We lend electronics kits to schools and maker clubs. Students assemble, fly, crash and repair the same kit every few weeks, so we need a palm-sized quadcopter with its own two-stick remote. It must pack into our trays and be quick to repair between classes. A pilot must be able to stop the rotors without taking a thumb off the sticks.

Our chargers and stock fix the batteries. The aircraft flies on one 3.7 V, 300 mAh lithium polymer pouch, 20 mm wide, 8 mm thick and 25 to 27 mm long, with a BT2.0 plug. The remote uses AAA cells.

The maker is a small product workshop. It has a laser cutter, lathe, small mill, printers and an electronics bench, and buys in mouldings, sheet metal, castings, circuit boards and catalogue parts.

| Need | Target or limit |
|---|---|
| Volume | 200 kits a year |
| Aircraft, blades turning | within 140 x 140 x 30 mm |
| Remote, sticks included | within 140 x 100 x 60 mm |
| Aircraft ready to fly | 40 g at most |
| Aircraft and remote with cells | 200 g at most |
| Flight on one charge | 6 minutes, at an average of 11 W |
| Full thrust | at least 1.5 times the weight |
| Push on the flight cell, in or out | 20 N |
| Thumb leaning on the remote's top face | 60 N |
| Aircraft dropped on a hard floor | 1 m, still flies |
| Changing the flight cell | no tools |
| Changing a motor or propeller | no soldering, no glue |
| Radio | licence-free 902 to 928 MHz, control at 30 m |
| Storage in a van | up to 50 °C |

**Design reasoning**

**Six minutes asked of a 9 g cell**

The cell holds 3.7 V x 0.3 Ah = 1.1 Wh, and at 11 W that lasts 0.1 h. Flight time is therefore the tightest target, and every gram counts against it. I aim for 32 g, well under the 40 g limit. Each rotor then carries 8 g in hover.

The other hard cases are a 1 m drop (0.032 kg x 9.81 x 1 m = 0.31 J), 20 N on the cell in either direction, and a 60 N thumb on the remote.

**Four bare rotors in a 140 mm tray**

The rotors stand on a 75 mm square with 47 mm propellers, so the blades sweep 75 + 47 = 122 mm. The tray would allow 65 mm blades on the same axes. Those would reach within 53 - 32.5 = 20.5 mm of the centre and pass over the corners of a 36 mm circuit board, which lie at 25.5 mm. The 47 mm blades stay 4 mm clear of them in plan.

Guard rings would fit the tray too. A ring 50 mm across, 1 mm thick and 5 mm high weighs about 1 g in PETG, so four add 4 g before any spokes. Hover power rises roughly with weight to the power 1.5, so (36/32)^1.5 = 1.19 and six minutes become five. I left the blades bare, which can cut a student's finger or hurt an eye. The frame must carry these rings as separate prints, since they stand above the face it prints on; their spokes and clearance have to be worked out.

**Motors that plug in**

Brushless motors would need a three-phase drive each. A brushed coreless motor needs one transistor and one diode, and four of those fit at the board's corners. I choose 6 x 15 mm motors with the propeller pressed straight onto the 0.8 mm shaft. There are no gears to strip.

At 14,000 rpm per volt and 1.6 ohm, a motor drawing 1.2 A from 3.7 V runs at (3.7 - 1.2 x 1.6) x 14,000 = 25,000 rpm. It gives about 0.75 mN m there, against an estimated 0.4 mN m in hover. I estimate 16 g of thrust per rotor flat out. The motor's own two sintered bushes carry the shaft.

The board cannot reverse a motor, so each diagonal has its own motor part number and propeller hand.

**A frame meant to take the crash**

The circuit board could grow arms and be the frame, but then each broken arm would scrap the electronics. A separate frame can be replaced alone. At 200 a year a mould is not worth making, so the frame is printed solid in PETG. PLA softens near 60 °C, too close to a hot van.

It prints top face down, so the arms and the cell's catch bend along their layers. Arms are 8 mm wide and deepen from 3.5 mm to 8.5 mm at the sockets. A 10 N knock at one rotor puts 10 x 22.7 = 227 N mm into the section at the inner lead window. About 5.5 x 3.5 mm is left there, so the stress is 20 MPa. On the rim of a guard ring, 25 mm further out, the same knock makes it 20 x 47.7 / 22.7 = 42 MPa, close to the 50 MPa or so that PETG bears.

Each motor can is guided at the socket's mouth by a 6.1 mm bore and gripped lower down by three ribs at 5.9 mm. A notch in the tip frees two thin cheeks to spring. I estimate 25 N to push a motor in or out, against 0.16 N of thrust. Ribs and guides are reamed after printing, because upright holes come out small. A heel under each socket is both the motor's stop and the aircraft's foot. The motor's plug passes down the bore beside it and up through a 4.7 x 3.8 mm window in the arm.

**The cell slides in from behind**

Above the board, the cell would reach 21.2 + 8 = 29.2 mm before anything held it, and would cover the programming socket. Under the frame it sits low and central. Two straps and a thin skid carry it, 0.6 mm and 1 mm above the floor.

The cradle is 28 mm long with a 3 mm foam pad at its stop. That leaves 3, 2 or 1 mm for the pad with cells of 25, 26 or 27 mm, so all of them latch. A tongue 1.6 mm thick drops a barb 1.6 mm below the cell's top face. Lifting it by that much, 16 mm from the tongue's root, strains the root by about 1.5 x 1.6 x 1.6 / 16² = 1.5 %, which PETG stands. A notch in the rear strap lets a fingertip reach the ramp.

The BT2.0 connector hangs in line behind the frame. Parting it is the off switch.

**Current through a small board**

The flight board is 1 mm FR4 with four copper layers, two of them planes for ground and the cell's plus. Four round ears put the screws outside the 36 mm square and clear of the cell's channel. Nylon M3 screws, 5 mm spacers and lock nuts hold it.

Four blocked motors draw at most 4.2 / (1.6/4 + 0.08) = 8.8 A from a full cell, and slightly less through real wires. The cell gives 7.5 A steadily and the connector carries 9 A, so a stall leans on the cell's 15 A burst rating and must be cut short. Resistors hold the transistors off when the controller is silent.

**A remote built round three AAA cells**

Two AAA cells give 3.0 V, below the 3.3 V supply that both boards run on; three give 4.5 V. Beside the 51 mm deep board, their 37.5 mm holder would make the case 51 + 37.5 + 4.8 = 93 mm deep, with no room for a recess between the grips. I put the holder under the board instead.

The sticks are bought 16 mm thumb joysticks with spring return, tilting 25° each way. Each also clicks. The right click arms the aircraft and the left one stops it, so no thumb leaves its stick.

The radio is a bought 915 MHz module at each end. The remote's antenna is a quarter wave of wire, 300 / 915 / 4 = 0.082 m, laid inside the case. The aircraft's antenna isn't in the model yet, and needs a path clear of the blades.

The case is two printed PETG halves. Each prints on its large face, and the 4 mm chamfers need no support. The top is a 4.6 mm slab of skins over infill. Steel screws run into heat-set inserts wherever the case is reopened. A tongue on the top closes the far wall above the lamp and switch, so the board drops straight in with both already soldered.

**Assembly and repair**

1. Press the nuts into the frame and stick in the foam pad.
2. Feed each motor's plug down its bore, press the motor in and bring the plug up through the arm.
3. Stand the spacers in place, pass the pigtail through the frame's window, screw down the board and plug in the motors.
4. Slide in the cell, join it, test the directions, part the connector again, then press on the propellers. Join the connector again last, since a live motor could start under the fingers that press on its propeller.
5. Solder the joysticks, lamp and switch to the remote's board and push on the thumb caps, whose domes are too wide to pass the case's openings later. Lay the holder and battery spacer in the case bottom. Solder the holder's leads with the board lying behind the case, tuck in the slack and screw the board down.
6. Close the case from below, fit the cells and screw on the cover.

Changing the remote's cells takes a 2 mm hex key.

**Check against the brief**

| Target | Verdict |
|---|---|
| 200 a year | Met; no piece needs a mould of its own |
| Aircraft size | Met: 122 x 122 x 23.5 mm, or 125 mm square with the rings |
| Remote size | Met: 120 x 85.4 mm over the switch knob, under 50 mm high with a stick tilted |
| Aircraft mass | To be tested: 32 g budgeted; the pieces add up to about 34 g, before the board's small components, and to 38 g with the rings, before their spokes |
| Kit mass | To be tested: 32 + 135 = 167 g budgeted, but the pieces add up to about 220 g if the remote's prints are solid, so infill must save 20 g, or 24 g with the rings |
| 6 minutes at 11 W | Missed: 0.3 Ah / (4 x 0.7 + 0.15 A) = 6.1 minutes, with no margin, but 5.6 at 34 g, and 0.3 / (2.8 x (38/32)^1.5 + 0.15) = 4.8 minutes with the rings. Your stock fixes the cell, so is that enough for a class? |
| Thrust | To be tested: 4 x 16 / 32 = 2.0 estimated, or 64 / 38 = 1.7 with the rings |
| 20 N on the cell, inward | Met: at most 20 x 9 / 4 = 45 N mm in the stop, or 9 MPa on 12 x 1.6 mm, and 18 MPa if clamped where it thins to 0.8 mm, against about 25 MPa across printed layers |
| 20 N on the cell, outward | In doubt: the tongue may lift about 0.8 mm, half its bite, and the pouch's edge is round for 1 mm, so the barb can ride over it. It must reach deeper, then be tested |
| 60 N on the remote | To be tested: 8 MPa if the slab were solid |
| 1 m drop | To be tested with the rings on, since a knock on a rim doubles the stress in the arm. But 10 N stops the fall only over 0.31 J / 10 N = 31 mm, more than an arm can bend, so first the real force must be worked out and the arm strengthened |
| Cell without tools | Met: a fingertip frees the tongue, and the connector parts by hand |
| Motor and propeller | Met: both are press fits, and the motor has a plug |
| Stop without letting go | Met: left stick click, while the radio link holds; the controller must stop the rotors when it is lost |
| Band and range | Band met with a 915 MHz module; 30 m to be tested once the aircraft has its antenna |
| 50 °C storage | To be tested: warm PETG relaxes, and friction alone holds the motors |

All these weak spots stay open:

- The blades are unguarded.
- The side rails beside the frame's windows are only 1 mm wide. Narrower windows must thicken them.
- The motor plugs are good for 1.5 A, but a stalled motor draws over 2 A. The board has no fuse, so the controller must cut the motors after a crash. Should it fail, a plug could burn: each motor needs an electronic cut-off that works without the controller and resets when the cell is parted. It must be tested to pass a start and full thrust on a full cell, yet trip on a stall with a low one.
- A heavy thumb on the left stick can stop the aircraft in flight. A stiffer click or a short hold must be worked out.

**Bare rotors and unprotected motors**

The model that follows has neither the rings, the cut-offs nor the aircraft's antenna. All three hold up its release, as do the changes above.

design.py (build123d, millimetres) builds the pieces and their assembly, and ends with product, the parts list, where each made piece names the folder of its shop programs. Its other words: bodies: what moves as one, the first standing still; joins: how the copies of a body hold; joints: a tree, each at 0 in the pose drawn; holds_by: the pair that keeps a setting, or hand, or load; stops: copies that meet at the end of a range; followers: pushed along until they touch; springs: their two ends; cables: drawn only; order: each copy with the way it comes from, and how far; show: about six seconds of the product at work; beside: lies by the product; pushed: stays until it is moved on; yearly: how many are made in a year; spec: the ratings, loads, sizes and flows of such a product; drives: what moves each axis; balances: it walks, flies, swims or balances. Part 1 of 2:

FILE: design.py
"""Micro Bee: a palm-sized printed quadcopter and its two-stick remote."""
import math

from build123d import *


# ---- Frame
ROTOR_XY = 37.5
ROTOR_R = ROTOR_XY * math.sqrt(2)
ARM_ANGLES = (225, 315, 45, 135)  # rotors 1 to 4: near left, near right, far right, far left
FRAME_SIZE, FRAME_TOP = 85, 12
BODY_W, BODY_L, BODY_T, BLEND_R = 48, 44, 3.5, 20
ARM_W, SOCKET_H = 8, 8.5
ARM_END = (FRAME_SIZE - ARM_W) / 2 * math.sqrt(2)
RAMP_FROM, RAMP_TO, RAMP_ROOT_R, RAMP_TIP_R = 40, 51, 22, 6
SLOT_FROM, SLOT_TO, SLOT_W, SLOT_WAIST, SLOT_END_L = 26.5, 46.5, 4.7, 2.8, 3.8  # a motor's plug passes either end
NOTCH_W, NOTCH_H = 3, 3.4
# A socket guides the can at its mouth and grips it lower down with three ribs: one at the root, and one on each of the thin cheeks that the notch leaves free to spring.
# Guide and ribs are reamed. A motor goes in and comes out with about 25 N, against 0.16 N of thrust, and air passes between the ribs
GUIDE_D, GUIDE_L, RELIEF_D, GRIP_D = 6.1, 2.4, 6.3, 5.9
RIB_ANGLES, RIB_W, RIB_FROM, RIB_TO, RIB_RAMP = (-85, 85, 180), 1.2, 4, 8, 1
# The heel is the foot, and its ledge is the motor's stop; the motor's plug passes down the bore beside it
HEEL_W, HEEL_ROOT_W, HEEL_TOE, HEEL_SOLE, HEEL_BACK, HEEL_WAIST_Z, HEEL_TOP = 2.6, 4.2, 1.5, 4.2, 6.2, 1.4, 7
CHANNEL_W, PLATE_T = 20.6, 1.2
SIDE_WINDOW_X, SIDE_WINDOW_W = 23, 7.4
BAY_FROM, BAY_TO, BAY_L, POCKETS_W, POCKETS_L = 12, 16.6, 27, 3.6, 41.4  # lightening windows under the board, and pockets that carry them on under the plate
# The cell slides in from the far side over a closed skid, squeezes a foam pad against the stop, and is caught by a sprung tongue
CRADLE_L, CELL_STOP_W, CELL_STOP_T, FOAM_T, FOAM_H = 28, 12, 1.6, 3, 6  # for cells 25 to 27 long
FRONT_STRAP_L, REAR_STRAP_L, STRAP_T, STRAP_WALL, STRAP_WINDOW_L, SKID_W, SKID_T = 5, 13, 1.2, 1.7, 6, 18, 0.8
FLARE, FLARE_L, FINGER_D = 1, 2.5, 14.6
TONGUE_W, TONGUE_TIP_W, TONGUE_T, TONGUE_ROOT, TONGUE_TIP, TONGUE_SLOT_W = 13, 8, 1.6, -3, 23, 16
BARB_H, BARB_LAND, BARB_L = 2.2, 1, 7.5
SPACER_SEAT, SPACER_PLAY = 1, 0.3  # each spacer stands in a recess
NUT_AF, NUT_H, NUT_COLLAR_H, NUT_Z = 5.5, 2.4, 1.6, 9.4  # ISO 10511 M3
NUT_PLAY, NUT_HOUSING_AF, NUT_RIB_W, NUT_PRESS = 0.2, 7.4, 0.8, 0.1  # three crush ribs keep each nut in its pocket
LEAD_IN = 0.3

# ---- Motor: 615 coreless, from the underside of its end plug
MOTOR_D, MOTOR_L, MOTOR_Z = 6, 15, 2.6
SHAFT_D, SHAFT_OUT = 0.8, 5
CAN_T, PLUG_FLANGE, PLUG_H, PLUG_BORE = 0.3, 0.8, 2.6, 4.2
SLEEVE_D, BUSH_D, BUSH_L, SLEEVE_FROM, BUSH_PLAY = 2, 1.5, 1.2, 4.2, 0.04
MAGNET_D, MAGNET_FROM, MAGNET_TO = 4.1, 4.4, 14.3
CUP_D, CUP_BORE, CUP_FROM, CUP_TO, FLANGE_T = 5.1, 4.4, 3, 14, 0.9
COMMUTATOR_D, COMMUTATOR_FROM, WASHER_T = 1.4, 1.2, 0.25
BRUSH_T, BRUSH_H, BRUSH_Z = 0.1, 1, 1.5
LEAD_D = 0.6

# ---- Propeller, from the top of its hub
HUB_TOP, HUB_D, HUB_H, SHANK_D, PROP_H, PROP_PRESS = 23.5, 4, 3, 2.8, 5.3, 0.02
PROP_ANGLES = (-46, 52.5, -48, 44)
# radius; leading edge ahead and down; trailing edge behind and down; camber; thickness
BLADE = [
    (1.0, 1.4, 0.7, 1.2, 2.6, 0.1, 0.7),
    (3.5, 2.5, 0.7, 2.0, 2.7, 0.35, 0.6),
    (6.5, 3.3, 0.8, 2.8, 2.8, 0.5, 0.55),
    (10.0, 3.9, 0.9, 3.5, 2.8, 0.6, 0.5),
    (14.0, 4.3, 1.0, 3.9, 2.7, 0.65, 0.45),
    (17.5, 4.4, 1.0, 3.8, 2.5, 0.65, 0.4),
    (20.0, 4.1, 1.05, 3.5, 2.3, 0.6, 0.4),
    (21.7, 3.1, 0.95, 3.1, 2.1, 0.4, 0.35),
    (22.8, 1.7, 0.9, 2.7, 1.9, 0.2, 0.3),
    (23.5, -0.4, 1.1, 1.4, 1.4, 0.02, 0.2),
]

# ---- Flight board and what stands on it
BOARD_SIZE, BOARD_T, EAR_R, BOARD_HOLE_D = 36, 1, 3.3, 3.2
EAR_X, EAR_Y = 20.3, 8.7
EARS = [(sx * EAR_X, sy * EAR_Y) for sy in (-1, 1) for sx in (-1, 1)]
SPACER_D, SPACER_H, BOARD_SCREW_L = 5, 5, 12
SPACER_Z = FRAME_TOP - SPACER_SEAT
BOARD_Z = SPACER_Z + SPACER_H
BOARD_TOP = BOARD_Z + BOARD_T
RADIO_AT, RADIO_SIZE, RADIO_T, RADIO_PITCH = (-3.1, -4.5), 16, 1, 2  # RFM69HCW pattern
RADIO_PAD_L, RADIO_PAD_W, RADIO_PAD_T = 1.7, 1.3, 0.05
RADIO_CHIP_AT, RADIO_CRYSTAL_AT = (-2.2, 3.2), (3.6, 4.2)
RADIO_CHIP, RADIO_CHIP_PINS, RADIO_CHIP_PITCH, RADIO_LEAD_T = 5, 7, 0.5, 0.2  # QFN-28
RADIO_SWITCHES = [(3.4, -3.1), (-3.5, -5.2)]
RADIO_PASSIVES = [(-4.2, -0.9), (-3.3, -0.9), (-2.4, -0.9), (-1.5, -0.9), (-0.6, -0.9), (0.3, -0.9), (-4.2, -2.6), (-2.4, -2.4), (-1.5, -3.3), (-0.6, -3.3),
                  (0.3, -3.3), (-1.5, -4.8), (0.3, -4.8), (-5.2, -6.4), (-1.6, -6.5), (-0.4, -6.5), (0.8, -6.5), (2.7, 1.9), (4.2, 1.4), (5.1, 1.4), (3.4, 0), (4.4, -0.6),
                  (2.6, -5), (4.1, -5), (3.6, 6.8)]
# Molex PicoBlade, 1.25 mm pitch: 53048 side entry under each corner, 53047 upright for programming
PICO_PITCH, PICO_PIN, PICO_HOLE, PICO_WALL = 1.25, 0.3, 0.5, 0.45
SOCKET_X, SOCKET_Y, SOCKET_W, SOCKET_T, SOCKET_BACK, SOCKET_MOUTH = 13.5, 15.8, 4.25, 3.5, 1.05, 4.45
PLUG_DEPTH, PLUG_LIP, PLUG_W, PLUG_T, PIN_PROUD = 3.2, 0.7, 4.25, 3.2, 1.3  # Molex 51021-0200
PLUG_PRESS, PLUG_KEY_W, PIN_REACH, CRIMP = 0.04, 1.4, 3.2, 0.8
HEADER_AT, HEADER_PINS, HEADER_W, HEADER_FRONT, HEADER_BACK, HEADER_H = (2.6, 16), 6, 9.25, 1.15, 2.05, 4.2
OUTLET_AT, OUTLET_W, OUTLET_L, OUTLET_H, OUTLET_PITCH = (-4.8, 14.7), 4.3, 4.5, 1.4, 1.2  # Molex Pico-EZmate 78171
# BT2.0 cell connector, two 1 mm pins at 2 mm. It hangs in line behind the frame, between the cell's lead and a pigtail from the board
POWER_AT, POWER_W, POWER_T, POWER_L, POWER_PITCH, POWER_PIN_D = (3, 26.7, 3.6), 6.4, 4.2, 6.5, 2, 1
POWER_PLUG_W, POWER_PLUG_T, POWER_PLUG_IN, POWER_PLUG_OUT, POWER_CONTACT_D = 5, 2.8, 4, 5.5, 1.5
POWER_GRIP_L, POWER_GRIP_DEPTH, POWER_RIM = 3.4, 0.4, 1  # finger hollows in both halves
POWER_LEAD_D, PIGTAIL_HOLE, PIGTAIL_HOLES = 1.5, 1.1, [(12, 11.6), (14.4, 11.6)]  # AWG 22 silicone wire in plated holes, plus and minus
CELL_W, CELL_L, CELL_T, CELL_PLAY = 20, 26, 8, 0.6  # 802025 pouch, with room to swell under the tongue
CELL_TOP = FRAME_TOP - TONGUE_T - CELL_PLAY
CELL_BACK = CELL_L / 2
CELL_STOP_Y = CELL_BACK - CRADLE_L

# ---- Remote, about the middle of its underside
REMOTE_AT, REMOTE_TURN = (-1.7, 110.4, 0), 0.4
CASE_W, CASE_L, CASE_H, CASE_END_W, CASE_CHAMFER = 120, 84, 35, 100, 4
RECESS_MOUTH, RECESS_BACK, RECESS_DEPTH = 73, 51.6, 23
CORNER_R, FAR_CORNER_R = 4.5, 8
EDGE_LAND = 0.6  # a bevel ends in three square layers, not in a knife edge
SEAM_Z = CASE_H - CASE_CHAMFER - EDGE_LAND
WALL, LIP_T, LIP_H, PRINT_PLAY, CASE_LEAD_IN = 2.4, 1.2, 2, 0.25, 0.4
PANEL_W, PANEL_Z = 20, 21  # a tongue of the top closes the far wall over lamp and switch
STICK_X, STICK_Y, OPENING_D, OPENING_CHAMFER = 31.5, 22.6, 27, 0.4
STICKS = [(-STICK_X, STICK_Y), (STICK_X, STICK_Y)]
POSTS = [(sx * x, y) for x, y in ((43.5, -33), (50.5, 11)) for sx in (-1, 1)]
POST_D, POST_Z, CASE_SCREW_L, M3_CLEAR, SINK_D = 8, 21, 25, 3.4, 6.8  # ISO 10642 M3
INSERT_D, INSERT_L, INSERT_HOLE_L = 4, 4, 6
BOSSES = [(sx * x, y) for x, y in ((40.5, 2), (14, 33.5)) for sx in (-1, 1)]
BOSS_D, PILOT_D, PILOT_L, TAPPING_L = 7, 2.5, 9, 9.5
PCB_W, PCB_FRONT, PCB_BACK, PCB_T, PCB_TOP, PCB_R = 90, -12, 39, 1.6, 19, 3
PCB_Z = PCB_TOP - PCB_T
REMOTE_RADIO_AT = (0, -1.5)
LAMP_X, LAMP_Y, LAMP_LEGS_Y, LAMP_PITCH, LAMP_HOLE_D = 6.5, 37, 34.5, 2.54, 3.4
POWER_SWITCH_AT, SWITCH_PITCH, SWITCH_THROW = (-3, 36.4), 2, 2
SWITCH_W, SWITCH_L, SWITCH_H, KNOB, KNOB_OUT = 8.6, 4.4, 4.2, 2, 4.8
SUPPLY_PADS, ANTENNA_PAD = [(-3, 30.5), (-21, 35)], (12.5, -8.5)
# Holder for three AAA cells (IEC R03), open side down
HOLDER_Y, HOLDER_L, HOLDER_W, HOLDER_H, HOLDER_END, HOLDER_FLOOR = 7, 53, 37.5, 12.2, 1.6, 1.2
AAA_D, AAA_L, AAA_PITCH, CONTACT_T, CONTACT_W, RIVET_D = 10.3, 44.3, 11.6, 0.3, 6, 1.6
HOLDER_INSIDE = HOLDER_L - 2 * HOLDER_END
HOLDER_SPRING_L = HOLDER_INSIDE - AAA_L - 2 * CONTACT_T
AAA_Z = WALL + HOLDER_H - HOLDER_FLOOR - AAA_D / 2
WELL_T, WELL_H, WELL_LEG = 1.6, 4.4, 10
HATCH_L, HATCH_W, HATCH_EAR_W, COVER_SCREW_X, COVER_SCREW_L = 50, 34.5, 8.5, 31.5, 6
PACKER_W, PACKER_L, PACKER_BAR, PACKER_FOOT_W, HOLDER_PLAY = 34, 26, 5, 13, 0.2  # the battery spacer

# ---- Joystick, about its pivot: the 16 mm thumb stick of game pads, with two potentiometers and a four-pin tact switch round its cage
PIVOT_H, STICK_TILT = 7, 25
PIVOT_Z = PCB_TOP + PIVOT_H
CAGE, CAGE_H, CAGE_T, CAGE_OPENING, CAGE_LEG_Y, LEG_L = 16, 12.8, 0.4, 12, 6.65, 2.8
BASE_T, POT_W, POT_T, POT_H, POT_PITCH, POT_PINS_AT, POT_PLAY = 1.2, 9.6, 3.3, 11.5, 2.5, 10, 0.2
CLICK_Y, CLICK_W, CLICK_L, CLICK_H, CLICK_PITCH_X, CLICK_PITCH_Y = 10.25, 7.2, 6, 3.6, 6.5, 4.5
PLUNGER_D, PLUNGER_L, CLICK_TRAVEL = 3, 3.4, 0.4
CLICK_TILT = round(math.degrees(CLICK_TRAVEL / (CAGE / 2 + CLICK_Y)), 2)
TRUNNION_D, YOKE_R, YOKE_FOOT_FROM, YOKE_FOOT_TO, BAIL_R, BAIL_T, BAIL_W = 2.4, 2.2, 5.6, 7.5, 3.9, 1, 4.6
LEVER_D, LEVER_L, LEVER_EYE_R, LEVER_PIN_D, RUN_PLAY = 2.2, 14.5, 1.5, 1, 0.06
RETAINER_T, RETAINER_HOLE, STICK_SPRING_D, STICK_SPRING_WIRE = 0.5, 10.4, 13.6, 0.6
RETAINER_TRAVEL, YOKE_FOOT_W = 1, 4
STICK_SPRING_L = PIVOT_H - BASE_T - YOKE_R - RETAINER_T
DOME_R, DOME_T, DOME_RIM_Z, STEM_D, CAP_SOCKET_Z = 15.2, 1.1, 5.2, 10.4, 10.5
PAD_D, PAD_FROM, PAD_RIM, PAD_TOP = 20.5, 18.4, 20.4, 23

UP = (Align.CENTER, Align.CENTER, Align.MIN)
DOWN = (Align.CENTER, Align.CENTER, Align.MAX)


def profile(points, plane=Plane.XZ):
    """A closed outline of straight lines on a plane."""
    with BuildSketch(plane) as sketch:
        with BuildLine():
            Polyline(*points, close=True)
        make_face()
    return sketch.sketch


def ring(outside, bore, z0, z1):
    with BuildPart() as part:
        with BuildSketch(Plane.XY.offset(z0)):
            Circle(outside / 2)
            Circle(bore / 2, mode=Mode.SUBTRACT)
        extrude(amount=z1 - z0)
    return part.part


def block(x, y, z, edge=0.0):
    with BuildPart() as part:
        Box(x, y, z, align=UP)
        if edge:
            chamfer(part.edges().group_by(Axis.Z)[-1], edge)
    return part.part


def row(count, pitch):
    return [(k - (count - 1) / 2) * pitch for k in range(count)]


# ======== Aircraft

def heel():
    """The foot under a socket, about the motor's axis: narrow where the leads pass it, wider at its ledge."""
    side = [(HEEL_W / 2, 0), (HEEL_W / 2, HEEL_WAIST_Z), (HEEL_ROOT_W / 2, MOTOR_Z), (HEEL_ROOT_W / 2, HEEL_TOP)]
    with BuildPart() as foot:
        extrude(profile([(-HEEL_BACK, HEEL_TOP), (-HEEL_SOLE, 0), (-HEEL_TOE, 0), (-HEEL_TOE, HEEL_TOP)]), amount=HEEL_ROOT_W / 2, both=True)
        extrude(profile(side + [(-y, z) for y, z in side[::-1]], Plane.YZ), amount=HEEL_BACK, both=True, mode=Mode.INTERSECT)
    return foot.part


def motor_bore():
    """From the ledge that stops the motor up to the lead-in, less the three ribs."""
    guide, relief, grip, guide_z = GUIDE_D / 2, RELIEF_D / 2, GRIP_D / 2, FRAME_TOP - GUIDE_L
    with BuildPart() as ribs:
        revolve(profile([(grip, RIB_FROM), (ARM_W / 2, RIB_FROM), (ARM_W / 2, RIB_TO + RIB_RAMP), (relief + 0.05, RIB_TO + RIB_RAMP), (grip, RIB_TO)]), Axis.Z)
        with BuildSketch():
            for angle in RIB_ANGLES:
                with PolarLocations(relief, 1, angle):
                    Rectangle(RIB_W, RIB_W)
        extrude(amount=FRAME_TOP, mode=Mode.INTERSECT)
    with BuildPart() as bore:
        revolve(profile([(0, MOTOR_Z), (relief, MOTOR_Z), (relief, guide_z - LEAD_IN), (guide, guide_z), (guide, FRAME_TOP - LEAD_IN), (guide + LEAD_IN, FRAME_TOP), (0, FRAME_TOP)]), Axis.Z)
        add(ribs.part, mode=Mode.SUBTRACT)
    return bore.part


def underside():
    """What is cut from below, in section through the middle: the arms deepen toward the sockets in one flowing curve."""
    foot_z, belly_z, rim = FRAME_TOP - SOCKET_H, FRAME_TOP - BODY_T, ARM_END + ARM_W
    with BuildSketch(Plane.XZ) as cut:
        Polygon((0, -1), (rim, -1), (rim, foot_z), (RAMP_TO, foot_z), (RAMP_FROM, belly_z), (0, belly_z), align=None)
        for at, radius in ((RAMP_FROM, RAMP_ROOT_R), (RAMP_TO, RAMP_TIP_R)):
            fillet([v for v in cut.vertices() if abs(v.X - at) < 0.01], radius)
    return cut.sketch


def cell_way():
    """The channel from end to end, flared at the far mouth, with room for a fingertip to reach the catch from below."""
    floor_z, plate_z, mouth = CELL_TOP - CELL_T, FRAME_TOP - PLATE_T, BODY_L / 2
    finger, flare = FINGER_D / 2, [(mouth - FLARE_L, 0), (mouth + FLARE_L / 2, 1.5 * FLARE)]
    with BuildPart() as way:
        with Locations((0, 0, floor_z)):
            Box(CHANNEL_W, 2 * BODY_L, plate_z - floor_z, align=UP)
        for y, wider in flare:
            with BuildSketch(Plane.XZ.offset(-y)), Locations((0, (floor_z - wider + plate_z + wider / 2) / 2)):
                Rectangle(CHANNEL_W + 2 * wider, plate_z - floor_z + 1.5 * wider)
        loft()
        with BuildSketch(), Locations((0, CELL_BACK + FINGER_D)):
            SlotOverall(2 * FINGER_D, FINGER_D, rotation=90)
        extrude(amount=floor_z)
        with Locations((0, CELL_BACK + finger, floor_z)):
            Cone(finger - FLARE / 2, finger + FLARE / 2, FLARE, align=DOWN)
    return way.part


def tongue():
    """The cell's catch: a tapered leaf in the plate, with a square barb behind the cell and a long ramp out to the frame's edge."""
    under, barb_z = FRAME_TOP - TONGUE_T, FRAME_TOP - TONGUE_T - BARB_H
    side = [(CELL_STOP_Y, FRAME_TOP), (CELL_STOP_Y, under), (CELL_BACK, under), (CELL_BACK, barb_z), (CELL_BACK + BARB_LAND, barb_z), (CELL_BACK + BARB_L, under),
            (TONGUE_TIP, under + FLARE / 2), (TONGUE_TIP, FRAME_TOP)]
    edge = [(TONGUE_W / 2, CELL_STOP_Y), (TONGUE_W / 2, TONGUE_ROOT), (TONGUE_TIP_W / 2, TONGUE_TIP)]
    with BuildPart() as leaf:
        with BuildSketch() as plan:
            Polygon(*edge, *[(-x, y) for x, y in edge[::-1]], align=None)
            fillet(plan.vertices().group_by(Axis.Y)[-1], 1.5)
        extrude(amount=FRAME_TOP)
        extrude(profile(side, Plane.YZ), amount=TONGUE_W, both=True, mode=Mode.INTERSECT)
    return leaf.part


def board_fixing():
    """From the spacer's recess down through the screw's hole to the nut's pocket, less its ribs."""
    seat, hole, mouth_z = (SPACER_D + SPACER_PLAY) / 2, BOARD_HOLE_D / 2, NUT_Z - NUT_H
    with BuildPart() as room:
        with BuildSketch(Plane.XY.offset(NUT_Z)):
            RegularPolygon((NUT_AF + NUT_PLAY) / 2, 6, major_radius=False, rotation=30)
            with PolarLocations((NUT_AF - NUT_PRESS + NUT_RIB_W) / 2, 3):
                Rectangle(NUT_RIB_W, NUT_RIB_W, mode=Mode.SUBTRACT)
        extrude(amount=-NUT_H)
        with Locations((0, 0, mouth_z)):
            Cone(NUT_AF / 2 + LEAD_IN, NUT_AF / 2 - LEAD_IN, 2 * LEAD_IN, align=UP)
        revolve(profile([(0, NUT_Z), (hole, NUT_Z), (hole, SPACER_Z), (seat, SPACER_Z), (seat, FRAME_TOP - LEAD_IN), (seat + LEAD_IN, FRAME_TOP), (0, FRAME_TOP)]), Axis.Z)
    return room.part


def make_frame():
    foot_z, belly_z, plate_z = FRAME_TOP - SOCKET_H, FRAME_TOP - BODY_T, FRAME_TOP - PLATE_T
    floor_z, mouth, stop_front = CELL_TOP - CELL_T, BODY_L / 2, CELL_STOP_Y - CELL_STOP_T
    foot, bore, below, way, catch, fixing = heel(), motor_bore(), underside(), cell_way(), tongue(), board_fixing()
    with BuildPart() as frame:
        with BuildSketch() as plan:
            Rectangle(BODY_W, BODY_L)
            for angle in ARM_ANGLES[:2]:
                SlotCenterToCenter(2 * ARM_END, ARM_W, rotation=angle)
            fillet([v for v in plan.vertices() if math.hypot(v.X, v.Y) < RAMP_FROM], BLEND_R)
        extrude(amount=FRAME_TOP)
        revolve(below, Axis.Z, mode=Mode.SUBTRACT)
        # heels, motor bores, and the notch in each tip
        with PolarLocations(ROTOR_R, 4, 45):
            add(foot)
            add(bore, mode=Mode.SUBTRACT)
        with PolarLocations(ROTOR_R + ARM_W / 2, 4, 45):
            Box(ARM_W, NOTCH_W, foot_z + NOTCH_H, align=UP, mode=Mode.SUBTRACT)
        # slots for the leads, and windows
        with BuildSketch():
            with PolarLocations((SLOT_FROM + SLOT_TO) / 2, 4, 45):
                Rectangle(SLOT_TO - SLOT_FROM, SLOT_WAIST)
            for at in (SLOT_FROM + SLOT_END_L / 2, SLOT_TO - SLOT_END_L / 2):
                with PolarLocations(at, 4, 45):
                    RectangleRounded(SLOT_END_L, SLOT_W, 0.4)
            with GridLocations(SIDE_WINDOW_X + BAY_FROM, 0, 2, 1):
                RectangleRounded(SIDE_WINDOW_X - BAY_FROM, SIDE_WINDOW_W, 1)
            with GridLocations(BAY_FROM + BAY_TO, 0, 2, 1):
                RectangleRounded(BAY_TO - BAY_FROM, BAY_L, 1.2)
        extrude(amount=FRAME_TOP, mode=Mode.SUBTRACT)
        with BuildSketch(), GridLocations(2 * BAY_FROM + POCKETS_W, 0, 2, 1):
            RectangleRounded(POCKETS_W, POCKETS_L, 1.2)
        extrude(amount=plate_z, mode=Mode.SUBTRACT)
        # cradle: two straps that take a hard landing into the frame, and a skid between them that covers the pouch
        for y, length in ((CELL_STOP_Y + FRONT_STRAP_L / 2, FRONT_STRAP_L), (mouth - REAR_STRAP_L / 2, REAR_STRAP_L)):
            with Locations((0, y, floor_z - STRAP_T)):
                Box(CHANNEL_W + 2 * STRAP_WALL, length, belly_z - floor_z + STRAP_T, align=UP)
        with Locations((0, mouth - REAR_STRAP_L / 2, floor_z)):
            Box(2 * BAY_TO, STRAP_WINDOW_L, belly_z - floor_z, align=UP, mode=Mode.SUBTRACT)
        with Locations((0, 0, floor_z)):
            Box(SKID_W, CELL_L, SKID_T, align=DOWN)
        add(way, mode=Mode.SUBTRACT)
        stop = [(CELL_STOP_Y, floor_z - STRAP_T), (CELL_STOP_Y, plate_z), (stop_front, plate_z), (stop_front, floor_z + STRAP_T)]
        extrude(profile(stop, Plane.YZ), amount=CELL_STOP_W / 2, both=True)
        with BuildSketch(Plane.XY.offset(plate_z)), Locations((0, TONGUE_ROOT + mouth)):
            RectangleRounded(TONGUE_SLOT_W, BODY_L, 1)
        extrude(amount=PLATE_T, mode=Mode.SUBTRACT)
        add(catch)
        # a recess for each spacer, over a housing for its nut
        with BuildSketch(Plane.XY.offset(NUT_Z)), Locations(EARS):
            RegularPolygon(NUT_HOUSING_AF / 2, 6, major_radius=False, rotation=30)
        extrude(amount=-NUT_H)
        with Locations(EARS):
            add(fixing, mode=Mode.SUBTRACT)
    return frame.part


def make_cell_pad():
    """At its free thickness; a cell of 26 squeezes it by a third."""
    with BuildPart() as pad:
        Box(CELL_STOP_W, FOAM_T, FOAM_H, align=(Align.CENTER, Align.MIN, Align.CENTER))
    return pad.part


def make_motor_can():
    with BuildPart() as can:
        with Locations((0, 0, PLUG_FLANGE)):
            Cylinder(MOTOR_D / 2, MOTOR_L - PLUG_FLANGE, align=UP)
        fillet(can.edges().sort_by(Axis.Z)[-1], 0.5)
        Cylinder(MOTOR_D / 2 - CAN_T, MOTOR_L - CAN_T, align=UP, mode=Mode.SUBTRACT)
        Cylinder(SLEEVE_D / 2, MOTOR_L, align=UP, mode=Mode.SUBTRACT)
    return can.part


def make_motor_end_plug():
    r, seat = MOTOR_D / 2, MOTOR_D / 2 - CAN_T
    with BuildPart() as plug:
        revolve(profile([(0, 0), (r, 0), (r, PLUG_FLANGE), (seat, PLUG_FLANGE), (seat, PLUG_H), (PLUG_BORE / 2, PLUG_H), (PLUG_BORE / 2, PLUG_FLANGE), (0, PLUG_FLANGE)]), Axis.Z)
    return plug.part


def make_motor_brush():
    """Three fingers, rooted in the end plug's wall, that trail on a commutator turning anticlockwise."""
    with BuildPart() as brush:
        with Locations((0.7, (COMMUTATOR_D + BRUSH_T) / 2, BRUSH_Z)):
            Box(3, BRUSH_T, BRUSH_H, align=UP)
        with Locations([(0, COMMUTATOR_D / 2, BRUSH_Z + BRUSH_H / 2 + z) for z in row(2, 0.36)]):
            Box(2, 1, 0.08, mode=Mode.SUBTRACT)
        Cylinder(PLUG_BORE / 2, PLUG_H, align=UP, mode=Mode.INTERSECT)
    return brush.part


def make_motor_brush_cw():
    return mirror(make_motor_brush(), Plane.XZ)


def make_motor_sleeve():
    return ring(SLEEVE_D, BUSH_D, SLEEVE_FROM, MOTOR_L)


def make_motor_magnet():
    return ring(MAGNET_D, SLEEVE_D, MAGNET_FROM, MAGNET_TO)


def make_motor_bush():
    return ring(BUSH_D, SHAFT_D + BUSH_PLAY, 0, BUSH_L)


def make_motor_shaft():
    with BuildPart() as shaft:
        with Locations((0, 0, PLUG_FLANGE)):
            Cylinder(SHAFT_D / 2, MOTOR_L + SHAFT_OUT - PLUG_FLANGE, align=UP)
        chamfer(shaft.edges().filter_by(GeomType.CIRCLE), 0.1)
    return shaft.part


def make_motor_winding():
    return ring(CUP_D, CUP_BORE, CUP_FROM, CUP_TO)


def make_motor_commutator():
    bore, barrel, flange, top = SHAFT_D / 2, COMMUTATOR_D / 2, CUP_BORE / 2, CUP_FROM + FLANGE_T
    with BuildPart() as commutator:
        revolve(profile([(bore, COMMUTATOR_FROM), (barrel, COMMUTATOR_FROM), (barrel, CUP_FROM), (flange, CUP_FROM), (flange, top), (bore, top)]), Axis.Z)
    return commutator.part


def make_motor_washer():
    return ring(SLEEVE_D, SHAFT_D, CUP_FROM + FLANGE_T, CUP_FROM + FLANGE_T + WASHER_T)


def aerofoil(radius, ahead, lead_down, behind, trail_down, camber, thickness):
    nose, tail = Vector(ahead, -lead_down), Vector(-behind, -trail_down)
    up = (tail - nose).normalized().rotate(Axis.Z, -90)
    at = lambda share, lift: nose + (tail - nose) * share + up * lift
    with BuildSketch(Plane.YZ.offset(radius)) as section:
        with BuildLine():
            back = ThreePointArc(at(0, 0.09), at(0.5, camber + thickness / 2), at(1, 0.06))
            face = ThreePointArc(at(1, -0.06), at(0.5, camber - thickness / 2 - 0.02), at(0, -0.09))
            Line(back @ 1, face @ 0)
            Line(face @ 1, back @ 0)
        make_face()
    return section.sketch


def make_propeller_ccw():
    with BuildPart() as blade:
        loft([aerofoil(*station) for station in BLADE])
    with BuildPart() as propeller:
        revolve(profile([(0, 0), (HUB_D / 2 - 0.15, 0), (HUB_D / 2, -0.15), (HUB_D / 2, -HUB_H), (SHANK_D / 2, -HUB_H - 0.3), (SHANK_D / 2, -PROP_H), (0, -PROP_H)]), Axis.Z)
        with PolarLocations(0, 2):
            add(blade.part)
        Cylinder((SHAFT_D - PROP_PRESS) / 2, PROP_H, align=DOWN, mode=Mode.SUBTRACT)
        with Locations((0, 0, -PROP_H)):
            Cone(SHAFT_D / 2 + LEAD_IN, (SHAFT_D - PROP_PRESS) / 2, LEAD_IN, align=UP, mode=Mode.SUBTRACT)
    return propeller.part


def make_propeller_cw():
    return mirror(make_propeller_ccw(), Plane.XZ)


SOCKET_PLACES = [(-SOCKET_X, -SOCKET_Y), (SOCKET_X, -SOCKET_Y), (SOCKET_X, SOCKET_Y), (-SOCKET_X, SOCKET_Y)]
SOCKET_PINS = [(x, y + step) for x, y in SOCKET_PLACES for step in row(2, PICO_PITCH)]
HEADER_PIN_PLACES = [(HEADER_AT[0] + step, HEADER_AT[1]) for step in row(HEADER_PINS, PICO_PITCH)]


def make_flight_board():
    with BuildPart() as board:
        with BuildSketch() as plan:
            Rectangle(BOARD_SIZE, BOARD_SIZE)
            with Locations(EARS):
                Circle(EAR_R)
            fillet([v for v in plan.vertices() if abs(abs(v.X) - BOARD_SIZE / 2) < 0.01 and abs(v.Y) < EAR_Y + EAR_R], 0.6)
            with Locations(EARS):
                Circle(BOARD_HOLE_D / 2, mode=Mode.SUBTRACT)
            with Locations(SOCKET_PINS + HEADER_PIN_PLACES):
                Circle(PICO_HOLE / 2, mode=Mode.SUBTRACT)
            with Locations(PIGTAIL_HOLES):
                Circle(PIGTAIL_HOLE / 2, mode=Mode.SUBTRACT)
        extrude(amount=BOARD_T)
    return board.part


RADIO_PADS = [(side * (RADIO_SIZE - RADIO_PAD_L) / 2, y, 90 - 90 * side) for side in (-1, 1) for y in row(8, RADIO_PITCH)]


def make_radio_module():
    with BuildPart() as module:
        with BuildSketch():
            Rectangle(RADIO_SIZE, RADIO_SIZE)
            with GridLocations(RADIO_SIZE, RADIO_PITCH, 2, 8):
                Circle(0.35, mode=Mode.SUBTRACT)
        extrude(amount=RADIO_T)
    return module.part


def make_radio_pad():
    with BuildPart() as pad:
        with BuildSketch():
            RectangleRounded(RADIO_PAD_L, RADIO_PAD_W, 0.25)
            with Locations((RADIO_PAD_L / 2, 0), (-0.25, 0)):
                Circle(0.35, mode=Mode.SUBTRACT)
        extrude(amount=RADIO_PAD_T)
    return pad.part


def make_radio_chip():
    return block(RADIO_CHIP, RADIO_CHIP, 0.7, 0.1)


def make_radio_chip_leads():
    """The chip's lead frame, whose soldered ends stand out on all four sides."""
    with BuildPart() as leads:
        with BuildSketch():
            Rectangle(RADIO_CHIP - 0.2, RADIO_CHIP - 0.2)
            with GridLocations(RADIO_CHIP_PITCH, 0, RADIO_CHIP_PINS, 1):
                Rectangle(RADIO_CHIP_PITCH / 2, RADIO_CHIP + 0.8)
            with GridLocations(0, RADIO_CHIP_PITCH, 1, RADIO_CHIP_PINS):
                Rectangle(RADIO_CHIP + 0.8, RADIO_CHIP_PITCH / 2)
        extrude(amount=RADIO_LEAD_T)
    return leads.part


def make_radio_crystal():
    """A 3225 package: a ceramic tray under a seam-welded lid."""
    with BuildPart() as crystal:
        Box(3.2, 2.5, 0.5, align=UP)
        with BuildSketch():
            RectangleRounded(2.8, 2.1, 0.3)
        extrude(amount=0.8)
    return crystal.part


def make_radio_switch():
    """An SC-70 package with three legs a side."""
    with BuildPart() as switch:
        Box(2, 1.3, 0.9, align=UP)
        chamfer(switch.edges().group_by(Axis.Z)[-1], 0.1)
        with GridLocations(0.65, 0, 3, 1):
            Box(0.25, 2.1, 0.3, align=UP)
    return switch.part


def make_radio_passive():
    return block(0.5, 1, 0.5)


def make_motor_socket():
    """Hangs under the board, pins at the origin, mouth toward +x."""
    pin = make_socket_pin()
    with BuildPart() as socket:
        with Locations(((SOCKET_MOUTH - SOCKET_BACK) / 2, 0, 0)):
            Box(SOCKET_MOUTH + SOCKET_BACK, SOCKET_W, SOCKET_T, align=DOWN)
        with Locations((SOCKET_MOUTH - PLUG_DEPTH / 2, 0, -SOCKET_T / 2)):
            Box(PLUG_DEPTH, SOCKET_W - 2 * PICO_WALL, SOCKET_T - 2 * PICO_WALL, mode=Mode.SUBTRACT)
        with Locations((-SOCKET_BACK, 0, -SOCKET_T)):
            Box(2.6, SOCKET_W, 2, mode=Mode.SUBTRACT)
        with Locations([(0, y, 0) for y in row(2, PICO_PITCH)]):
            add(pin, mode=Mode.SUBTRACT)
        with Locations((SOCKET_MOUTH - PLUG_DEPTH / 2, 0, -SOCKET_T)):
            Box(PLUG_DEPTH, PLUG_KEY_W + 0.2, PICO_WALL, align=UP, mode=Mode.SUBTRACT)
    return socket.part


def make_socket_pin():
    half, low = PICO_PIN / 2, -SOCKET_T / 2
    with BuildPart() as pin:
        extrude(profile([(-half, BOARD_T + PIN_PROUD), (-half, low - half), (PIN_REACH, low - half), (PIN_REACH, low + half), (half, low + half), (half, BOARD_T + PIN_PROUD)]),
                amount=half, both=True)
    return pin.part


def make_motor_plug():
    with BuildPart() as plug:
        with Locations((SOCKET_MOUTH - PLUG_DEPTH / 2, 0, -SOCKET_T / 2)):
            Box(PLUG_DEPTH, SOCKET_W - 2 * PICO_WALL + PLUG_PRESS, SOCKET_T - 2 * PICO_WALL + PLUG_PRESS)
        with Locations((SOCKET_MOUTH + PLUG_LIP / 2, 0, -SOCKET_T / 2)):
            Box(PLUG_LIP, PLUG_W, PLUG_T)
        with Locations((SOCKET_MOUTH - PLUG_DEPTH / 2, 0, -(SOCKET_T + PLUG_T) / 2)):
            Box(PLUG_DEPTH, PLUG_KEY_W, PICO_WALL, align=UP)
        with Locations([(SOCKET_MOUTH, y, -SOCKET_T / 2) for y in row(2, PICO_PITCH)]):
            Box(2 * PLUG_DEPTH, CRIMP, CRIMP, mode=Mode.SUBTRACT)
    return plug.part


def make_motor_plug_contact():
    with BuildPart() as contact:
        with BuildSketch(Plane.YZ.offset(SOCKET_MOUTH + PLUG_LIP - 0.5)):
            with Locations((0, -SOCKET_T / 2)):
                Rectangle(CRIMP, CRIMP)
                Rectangle(PICO_PIN, PICO_PIN, mode=Mode.SUBTRACT)
        extrude(amount=-PLUG_DEPTH)
    return contact.part


def make_header():
    """The upright programming socket, its row of pins at the origin."""
    depth, middle = HEADER_FRONT + HEADER_BACK, (HEADER_BACK - HEADER_FRONT) / 2
    with BuildPart() as header:
        with Locations((0, middle, 0)):
            Box(HEADER_W, depth, HEADER_H, align=UP)
        with Locations((0, middle, 1)):
            Box(HEADER_W - 2 * PICO_WALL, depth - 2 * PICO_WALL, HEADER_H, align=UP, mode=Mode.SUBTRACT)
        with Locations((0, HEADER_BACK, 2.4)):
            Box(HEADER_W - 2, 1, HEADER_H, align=UP, mode=Mode.SUBTRACT)
        with Locations([(x, -HEADER_FRONT, 2.4) for x in row(2, 4 * PICO_PITCH)]):
            Box(1, 1, 1.2, mode=Mode.SUBTRACT)
        # a vent at the foot of each way, and ribs between the ways on the low wall
        with Locations([(x, -HEADER_FRONT, 0) for x in row(HEADER_PINS, PICO_PITCH)]):
            Box(0.6, 1, 0.4, align=UP, mode=Mode.SUBTRACT)
        with Locations([(x, HEADER_BACK - PICO_WALL, 1) for x in row(HEADER_PINS - 1, PICO_PITCH)]):
            Box(0.25, 0.4, 1.4, align=UP)
        with GridLocations(PICO_PITCH, 0, HEADER_PINS, 1):
            Box(PICO_PIN, PICO_PIN, 1, align=UP, mode=Mode.SUBTRACT)
    return header.part


def make_header_pin():
    with BuildPart() as pin:
        with Locations((0, 0, -BOARD_T - 1)):
            Box(PICO_PIN, PICO_PIN, BOARD_T + HEADER_H + 0.4, align=UP)
    return pin.part


def make_accessory_socket():
    with BuildPart() as socket:
        Box(OUTLET_W, OUTLET_L, OUTLET_H, align=UP)
        with Locations((0, -0.2, 0.3)):
            Box(OUTLET_W - 1.1, OUTLET_L - 1.3, OUTLET_H, align=UP, mode=Mode.SUBTRACT)
        with Locations((0, -1, 0)):
            Box(0.6, 1.8, OUTLET_H - 0.3, align=UP)
        with Locations([(x, OUTLET_L / 2, 0.6) for x in row(2, OUTLET_PITCH)]):
            Box(0.8, 2, OUTLET_H, align=UP, mode=Mode.SUBTRACT)
    return socket.part


def finger_hollows(z):
    """On both broad faces of a connector's half, about height z."""
    with BuildPart() as hollows:
        with Locations([(0, y, z) for y in row(2, POWER_T)]):
            Box(POWER_W - 2 * POWER_RIM, 2 * POWER_GRIP_DEPTH, POWER_GRIP_L)
    return hollows.part


def make_cell_socket():
    """The pigtail's half, its mouth at z = 0; a slot in one narrow wall takes the plug's key."""
    with BuildPart() as socket:
        Box(POWER_W, POWER_T, POWER_L, align=UP)
        chamfer(socket.edges().filter_by(Axis.Z), LEAD_IN)
        Box(POWER_PLUG_W, POWER_PLUG_T, POWER_PLUG_IN, align=UP, mode=Mode.SUBTRACT)
        with Locations((POWER_W / 2, 0)):
            Box(2, PLUG_KEY_W + 0.2, POWER_PLUG_IN, align=UP, mode=Mode.SUBTRACT)
        with GridLocations(POWER_PITCH, 0, 2, 1):
            Cylinder(POWER_CONTACT_D / 2, POWER_L, align=UP, mode=Mode.SUBTRACT)
        add(finger_hollows(POWER_L - POWER_RIM - POWER_GRIP_L / 2), mode=Mode.SUBTRACT)
    return socket.part


def make_cell_socket_pin():
    """A round pin with a solder cup for its lead."""
    pin_r, cup_r = POWER_PIN_D / 2, POWER_CONTACT_D / 2
    with BuildPart() as pin:
        revolve(profile([(0, 0.6), (pin_r - 0.2, 0.6), (pin_r, 0.6 + LEAD_IN), (pin_r, POWER_PLUG_IN), (cup_r, POWER_PLUG_IN), (cup_r, POWER_L), (pin_r, POWER_L),
                         (pin_r, POWER_L - 1.5), (0, POWER_L - 1.5)]), Axis.Z)
    return pin.part


def make_cell_plug():
    """The cell's half, its shoulder at z = 0."""
    with BuildPart() as plug:
        Box(POWER_W, POWER_T, POWER_PLUG_OUT, align=DOWN)
        chamfer(plug.edges().filter_by(Axis.Z), LEAD_IN)
        Box(POWER_PLUG_W + PLUG_PRESS, POWER_PLUG_T + PLUG_PRESS, POWER_PLUG_IN - 0.1, align=UP)
        chamfer(plug.edges().group_by(Axis.Z)[-1], LEAD_IN)
        with Locations((POWER_PLUG_W / 2, 0)):
            Box(1, PLUG_KEY_W, POWER_PLUG_IN - 1, align=UP)
        with GridLocations(POWER_PITCH, 0, 2, 1):
            Cylinder(POWER_CONTACT_D / 2, 2 * POWER_PLUG_OUT, mode=Mode.SUBTRACT)
        add(finger_hollows(POWER_RIM + POWER_GRIP_L / 2 - POWER_PLUG_OUT), mode=Mode.SUBTRACT)
    return plug.part


def make_cell_plug_contact():
    return ring(POWER_CONTACT_D, POWER_PIN_D, -POWER_PLUG_OUT, POWER_PLUG_IN - 0.5)


def make_flight_cell():
    with BuildPart() as cell:
        Box(CELL_W, CELL_L, CELL_T, align=DOWN)
        fillet(cell.edges(), 1)
    return cell.part


def make_spacer():
    return ring(SPACER_D, BOARD_HOLE_D, 0, SPACER_H)


def pan_screw(d, length, head_d, point):
    """A pan head with a low crown and a cross recess whose wings blend into each other."""
    side, height = 1.7, 2.4
    with BuildPart() as screw:
        with BuildSketch(Plane.XZ) as half:
            with BuildLine():
                Polyline((0, height), (0, -length), (d / 2 - min(point, d / 2 - 0.3), -length), (d / 2, point - length), (d / 2, 0), (head_d / 2, 0), (head_d / 2, side))
                TangentArc((0, height), (head_d / 2, side), tangent=(1, 0))
            make_face()
            fillet(half.vertices().group_by(Axis.X)[-1].sort_by(Axis.Y)[-1], 0.4)
        revolve(axis=Axis.Z)
        for z, span, wing in ((height, 3.2, 0.9), (0.6, 1.2, 0.5)):
            with BuildSketch(Plane.XY.offset(z)) as cross:
                Rectangle(span, wing)
                Rectangle(wing, span)
                fillet(cross.vertices().sort_by_distance((0, 0, 0))[:4], span / 5)
        loft(mode=Mode.SUBTRACT)
    return screw.part


def make_board_screw():
    return pan_screw(3, BOARD_SCREW_L, 5.6, 0.35)


def make_nut():
    """An all-nylon lock nut, whose collar grips the screw against the rotors' shaking."""
    with BuildPart() as nut:
        with BuildSketch():
            RegularPolygon(NUT_AF / 2, 6, major_radius=False)
        extrude(amount=NUT_H)
        with Locations((0, 0, NUT_H)):
            Cone(2.6, 2.2, NUT_COLLAR_H, align=UP)
        Cylinder(1.5, NUT_H + NUT_COLLAR_H, align=UP, mode=Mode.SUBTRACT)
    return nut.part


# ======== Remote

def case_body(inset=0.0):
    """The case as one solid, or the room that lies inset from its outside."""
    near, far, back = -CASE_L / 2, CASE_L / 2, RECESS_DEPTH - CASE_L / 2
    edge = CASE_CHAMFER - inset * (2 - math.sqrt(2))
    with BuildPart() as body:
        with BuildSketch(Plane.XY.offset(inset)) as plan:
            with BuildLine():
                for side in (-1, 1):
                    ThreePointArc((side * CASE_END_W / 2, near), (side * CASE_W / 2, 0), (side * CASE_END_W / 2, far))
                    Polyline((side * CASE_END_W / 2, near), (side * RECESS_MOUTH / 2, near), (side * RECESS_BACK / 2, back))
                Line((-RECESS_BACK / 2, back), (RECESS_BACK / 2, back))
                Line((-CASE_END_W / 2, far), (CASE_END_W / 2, far))
            make_face()
            if inset:
                offset(amount=-inset, kind=Kind.INTERSECTION, mode=Mode.REPLACE)
            fillet(plan.vertices().group_by(Axis.Y)[1], CORNER_R + inset)
            fillet(plan.vertices().group_by(Axis.Y)[-1], FAR_CORNER_R - inset)
            fillet(plan.vertices().group_by(Axis.Y)[0], max(CORNER_R - inset, edge + 0.4))
        extrude(amount=CASE_H - 2 * inset)
        levels = body.edges().group_by(Axis.Z)
        chamfer(levels[0] + levels[-1], edge)
    return body.part


def seam_outline(inset):
    return Pos(0, 0, SEAM_Z - CASE_H / 2) * section(case_body(inset), Plane.XY.offset(CASE_H / 2), mode=Mode.PRIVATE)


def hatch(play):
    """The battery cover's outline with its bevel, which prints without support."""
    with BuildPart() as plug:
        for length, width in ((HATCH_L, HATCH_W), (2 * COVER_SCREW_X + HATCH_EAR_W, HATCH_EAR_W)):
            with BuildSketch(Plane.XY.offset(EDGE_LAND)) as face:
                RectangleRounded(length + 2 * (play + 1), width + 2 * (play + 1), 2.5 + play)
            with BuildSketch(Plane.XY.offset(WALL)):
                RectangleRounded(length + 2 * play, width + 2 * play, 1.5 + play)
            loft()
            extrude(face.sketch, amount=-EDGE_LAND)
    return plug.part


def countersunk_hole(length):
    """Clearance for an ISO 10642 M3 whose head is flush with z = 0."""
    with BuildPart() as hole:
        revolve(profile([(0, 0), (SINK_D / 2, 0), (M3_CLEAR / 2, (SINK_D - M3_CLEAR) / 2), (M3_CLEAR / 2, length), (0, length)]), Axis.Z)
    return hole.part


def insert_hole():
    """For an M3 heat-set insert that goes in from z = 0."""
    r = INSERT_D / 2
    with BuildPart() as hole:
        revolve(profile([(0, 0), (r + LEAD_IN, 0), (r, LEAD_IN), (r, INSERT_HOLE_L), (0, INSERT_HOLE_L)]), Axis.Z)
    return hole.part


def wall_openings():
    """The lamp's hole and the switch's slot, both split by the lower edge of the top's tongue."""
    with BuildPart() as openings:
        with BuildSketch(Plane.XZ.offset(-CASE_L / 2 - 1)):
            with Locations((LAMP_X, PANEL_Z)):
                Circle(LAMP_HOLE_D / 2)
            with Locations((POWER_SWITCH_AT[0], PANEL_Z)):
                Rectangle(KNOB + SWITCH_THROW + 1, KNOB + 0.8)
        extrude(amount=WALL + 2)
    return openings.part


def make_case_bottom():
    outside, room, mouth = case_body(), case_body(WALL), seam_outline(WALL)
    opening, sink, windows = hatch(PRINT_PLAY), countersunk_hole(POST_Z), wall_openings()
    well_l, well_w = HOLDER_L + 2 * PRINT_PLAY, HOLDER_W + 2 * PRINT_PLAY
    with BuildPart() as bottom:
        add(outside)
        split(bisect_by=Plane.XY.offset(SEAM_Z), keep=Keep.BOTTOM)
        add(room, mode=Mode.SUBTRACT)
        extrude(mouth, amount=CASE_CHAMFER, dir=(0, 0, -1), mode=Mode.SUBTRACT)
        with Locations((0, CASE_L / 2, PANEL_Z)):
            Box(PANEL_W, 3 * WALL, CASE_H, align=UP, mode=Mode.SUBTRACT)
        # posts for the case screws, bosses for the board
        with Locations([(x, y, WALL / 2) for x, y in POSTS]):
            Cylinder(POST_D / 2, POST_Z - WALL / 2, align=UP)
        with Locations([(x, y, WALL / 2) for x, y in BOSSES]):
            Cylinder(BOSS_D / 2, PCB_Z - WALL / 2, align=UP)
        with Locations([(x, y, PCB_Z) for x, y in BOSSES]):
            CounterSinkHole(PILOT_D / 2, PILOT_D / 2 + 0.5, PILOT_L, 90)
        with Locations(POSTS):
            add(sink, mode=Mode.SUBTRACT)
        # four corners of the holder's well
        with BuildSketch(Plane.XY.offset(WALL)):
            with Locations((0, HOLDER_Y)):
                RectangleRounded(well_l + 2 * WELL_T, well_w + 2 * WELL_T, WELL_T)
                Rectangle(well_l, well_w, mode=Mode.SUBTRACT)
                Rectangle(well_l - 2 * WELL_LEG, 2 * well_w, mode=Mode.SUBTRACT)
                Rectangle(2 * well_l, well_w - 2 * WELL_LEG, mode=Mode.SUBTRACT)
        extrude(amount=WELL_H)
        with BuildSketch(Plane.XY.offset(WALL + WELL_H - CASE_LEAD_IN)), Locations((0, HOLDER_Y)):
            Rectangle(well_l, well_w)
        extrude(amount=CASE_LEAD_IN, taper=-45, mode=Mode.SUBTRACT)
        with Locations((0, HOLDER_Y)):
            add(opening, mode=Mode.SUBTRACT)
        add(windows, mode=Mode.SUBTRACT)
    return bottom.part

def make_case_top():
    """As deep as its chamfer, so that a thumb can lean on it."""
    outside, windows, seat = case_body(), wall_openings(), insert_hole()
    lip, pocket = seam_outline(WALL + PRINT_PLAY), seam_outline(WALL + PRINT_PLAY + LIP_T)
    with BuildPart() as top:
        add(outside)
        split(bisect_by=Plane.XY.offset(SEAM_Z), keep=Keep.TOP)
        extrude(lip, amount=LIP_H, dir=(0, 0, -1))
        chamfer(top.edges().group_by(Axis.Z)[0], CASE_LEAD_IN)
        extrude(pocket, amount=LIP_H, dir=(0, 0, -1), mode=Mode.SUBTRACT)
        with Locations((0, CASE_L / 2, SEAM_Z)):
            Box(PANEL_W - 2 * PRINT_PLAY, WALL + PRINT_PLAY, SEAM_Z - PANEL_Z - 0.2, align=(Align.CENTER, Align.MAX, Align.MAX))
        with Locations([(x, y, POST_Z) for x, y in POSTS]):
            Cylinder(POST_D / 2, CASE_H - POST_Z - WALL / 2, align=UP)
            add(seat, mode=Mode.SUBTRACT)
        # stick openings, relieved inside for the domes
        with Locations([(x, y, PIVOT_Z) for x, y in STICKS]):
            Cylinder(OPENING_D / 2, CASE_H, align=UP, mode=Mode.SUBTRACT)
            Sphere(DOME_R + 0.5, mode=Mode.SUBTRACT)
        chamfer([edge for wire in top.faces().sort_by(Axis.Z)[-1].inner_wires() for edge in wire.edges()], OPENING_CHAMFER)
        add(windows, mode=Mode.SUBTRACT)
    return top.part


def make_battery_cover():
    plug, sink = hatch(0), countersunk_hole(WALL)
    with BuildPart() as cover:
        add(plug)
        with GridLocations(2 * COVER_SCREW_X, 0, 2, 1):
            add(sink, mode=Mode.SUBTRACT)
    return cover.part


def make_battery_spacer():
    """Stands between the case's floor and the board, over the holder; the cover is screwed to its two feet."""
    seat_z, seat = WALL + HOLDER_H + HOLDER_PLAY, insert_hole()
    thickness = PCB_Z - seat_z
    leg = [(-PACKER_FOOT_W / 2, WALL), (PACKER_FOOT_W / 2, WALL), (POST_D / 2, seat_z), (-POST_D / 2, seat_z)]
    with BuildPart() as spacer:
        with BuildSketch(Plane.XY.offset(seat_z)):
            RectangleRounded(PACKER_W, PACKER_L, 3)
            RectangleRounded(PACKER_W - 2 * PACKER_BAR, PACKER_L - 2 * PACKER_BAR, 1.5, mode=Mode.SUBTRACT)
            Rectangle(2 * COVER_SCREW_X + POST_D, POST_D)
        extrude(amount=thickness)
        for x in row(2, 2 * COVER_SCREW_X):
            extrude(profile(leg, Plane.YZ.offset(x)), amount=POST_D / 2, both=True)
        with Locations((0, 0, WALL)), GridLocations(2 * COVER_SCREW_X, 0, 2, 1):
            add(seat, mode=Mode.SUBTRACT)
        # ribs that locate it on the holder
        with Locations((0, 0, seat_z)), GridLocations(HOLDER_L + 2 * PRINT_PLAY + 2, 0, 2, 1):
            Box(2, 4, 4, align=DOWN)
        with Locations((0, 0, seat_z)), GridLocations(0, HOLDER_W + 2 * PRINT_PLAY + WELL_T, 1, 2):
            Box(POST_D, WELL_T, 3, align=DOWN)
        with Locations((0, 0, seat_z)), GridLocations(0, (HOLDER_W + PACKER_L) / 2 + PRINT_PLAY + WELL_T, 1, 2):
            Box(POST_D, (HOLDER_W - PACKER_L) / 2 + PRINT_PLAY + WELL_T, thickness, align=UP)
    return spacer.part


POT_PINS = {"x": [(POT_PINS_AT, step) for step in row(3, POT_PITCH)], "y": [(step, -POT_PINS_AT) for step in row(3, POT_PITCH)]}
CAGE_LEGS = [(x, y) for x in row(2, CAGE - CAGE_T) for y in row(2, 2 * CAGE_LEG_Y)]
CLICK_PINS = [(x, CLICK_Y + y) for y in row(2, CLICK_PITCH_Y) for x in row(2, CLICK_PITCH_X)]
LAMP_PINS = [(LAMP_X + step, LAMP_LEGS_Y) for step in row(2, LAMP_PITCH)]
SWITCH_PINS = [(POWER_SWITCH_AT[0] + step, POWER_SWITCH_AT[1]) for step in row(3, SWITCH_PITCH)]
PIN_HOLE, LEG_HOLE = 0.9, 1.4


def make_remote_board():
    on_sticks = lambda places: [(x + dx, y + dy) for x, y in STICKS for dx, dy in places]
    with BuildPart() as board:
        with BuildSketch():
            with Locations((0, (PCB_FRONT + PCB_BACK) / 2)):
                RectangleRounded(PCB_W, PCB_BACK - PCB_FRONT, PCB_R)
            with Locations(BOSSES):
                Circle(BOARD_HOLE_D / 2, mode=Mode.SUBTRACT)
            with Locations(on_sticks(POT_PINS["x"] + POT_PINS["y"] + CLICK_PINS) + LAMP_PINS + SWITCH_PINS + SUPPLY_PADS + [ANTENNA_PAD]):
                Circle(PIN_HOLE / 2, mode=Mode.SUBTRACT)
            with Locations(on_sticks(CAGE_LEGS)):
                Circle(LEG_HOLE / 2, mode=Mode.SUBTRACT)
        extrude(amount=PCB_T)
    return board.part


def make_stick_cage():
    """The yoke's bearing in the +y wall is a slot, so that this end can drop."""
    inside, bearing = CAGE - 2 * CAGE_T, TRUNNION_D + RUN_PLAY
    with BuildPart() as cage:
        with Locations((0, 0, -PIVOT_H)):
            Box(CAGE, CAGE, CAGE_H, align=UP)
            Box(inside, inside, CAGE_H - CAGE_T, align=UP, mode=Mode.SUBTRACT)
            with Locations(CAGE_LEGS):
                Box(CAGE_T, 1, LEG_L, align=DOWN)
            with Locations((0, CAGE / 2)):
                Box(CLICK_W, 4 * CAGE_T, BASE_T, align=UP, mode=Mode.SUBTRACT)
        Cylinder(CAGE_OPENING / 2, CAGE_H, align=UP, mode=Mode.SUBTRACT)
        for turn in ((90, 0, 0), (0, 90, 0)):
            Cylinder(bearing / 2, CAGE, rotation=turn, mode=Mode.SUBTRACT)
        with BuildSketch(Plane.XZ), Locations((0, -CLICK_TRAVEL / 2)):
            SlotCenterToCenter(CLICK_TRAVEL, bearing, rotation=90)
        extrude(amount=-CAGE, mode=Mode.SUBTRACT)
    return cage.part


def make_stick_base():
    """The floor of the cage, which carries the tact switch outside the +y wall."""
    reach, from_middle = CLICK_Y + CLICK_L / 2, (Align.CENTER, Align.MIN, Align.MIN)
    with BuildPart() as base:
        with Locations((0, 0, -PIVOT_H)):
            Box(CAGE - 2 * CAGE_T, CAGE - 2 * CAGE_T, BASE_T, align=UP)
            Box(CLICK_W, reach, BASE_T, align=from_middle)
            with Locations((0, CAGE / 2)):
                Box(CLICK_W, reach - CAGE / 2, CLICK_H, align=from_middle)
            with Locations(CLICK_PINS):
                Box(0.3, 0.6, LEG_L, align=DOWN)
        with Locations((0, CLICK_Y, -TRUNNION_D / 2)):
            Cylinder((PLUNGER_D + POT_PLAY) / 2, PLUNGER_L + CLICK_TRAVEL, align=DOWN, mode=Mode.SUBTRACT)
    return base.part


def make_stick_plunger():
    """The switch's own snap dome holds it up under the yoke's free end."""
    with BuildPart() as plunger:
        with Locations((0, CLICK_Y, -TRUNNION_D / 2)):
            Cylinder(PLUNGER_D / 2, PLUNGER_L, align=DOWN)
        chamfer(plunger.edges().filter_by(GeomType.CIRCLE), LEAD_IN)
    return plunger.part


def make_stick_potentiometer():
    """On the cage's +x wall."""
    with BuildPart() as pot:
        with Locations(((CAGE + POT_T) / 2, 0, -PIVOT_H)):
            Box(POT_T, POT_W, POT_H, align=UP)
        chamfer(pot.edges().filter_by(Axis.X).group_by(Axis.Z)[-1], 2)
        Cylinder((TRUNNION_D + POT_PLAY) / 2, CAGE + 2 * POT_T, rotation=(0, 90, 0), mode=Mode.SUBTRACT)
        with Locations([(x, y, -PIVOT_H) for x, y in POT_PINS["x"]]):
            Box(0.3, 0.6, LEG_L, align=DOWN)
    return pot.part


def trunnions(free_end):
    """What both yokes have along x: pivots, and the flat feet that the retainer presses on."""
    with BuildPart() as ends:
        for start, end in ((BAIL_R + BAIL_T / 2, CAGE / 2 + POT_T - 0.3), (-BAIL_R - BAIL_T / 2, -free_end)):
            with BuildSketch(Plane.YZ.offset(start)):
                Circle(TRUNNION_D / 2)
            extrude(amount=end - start)
        with Locations((0, 0, -YOKE_R)), GridLocations(YOKE_FOOT_FROM + YOKE_FOOT_TO, 0, 2, 1):
            Box(YOKE_FOOT_TO - YOKE_FOOT_FROM, YOKE_FOOT_W, YOKE_R + 1.5, align=UP)
    return ends.part


def make_stick_yoke():
    ends = trunnions(CLICK_Y + PLUNGER_D / 2)
    with BuildPart() as yoke:
        Cylinder(YOKE_R, 2 * YOKE_FOOT_FROM, rotation=(0, 90, 0))
        add(ends)
        Box(6, LEVER_D + RUN_PLAY, 3 * YOKE_R, mode=Mode.SUBTRACT)
        Cylinder(LEVER_PIN_D / 2, 2 * YOKE_R, rotation=(90, 0, 0))
    return yoke.part
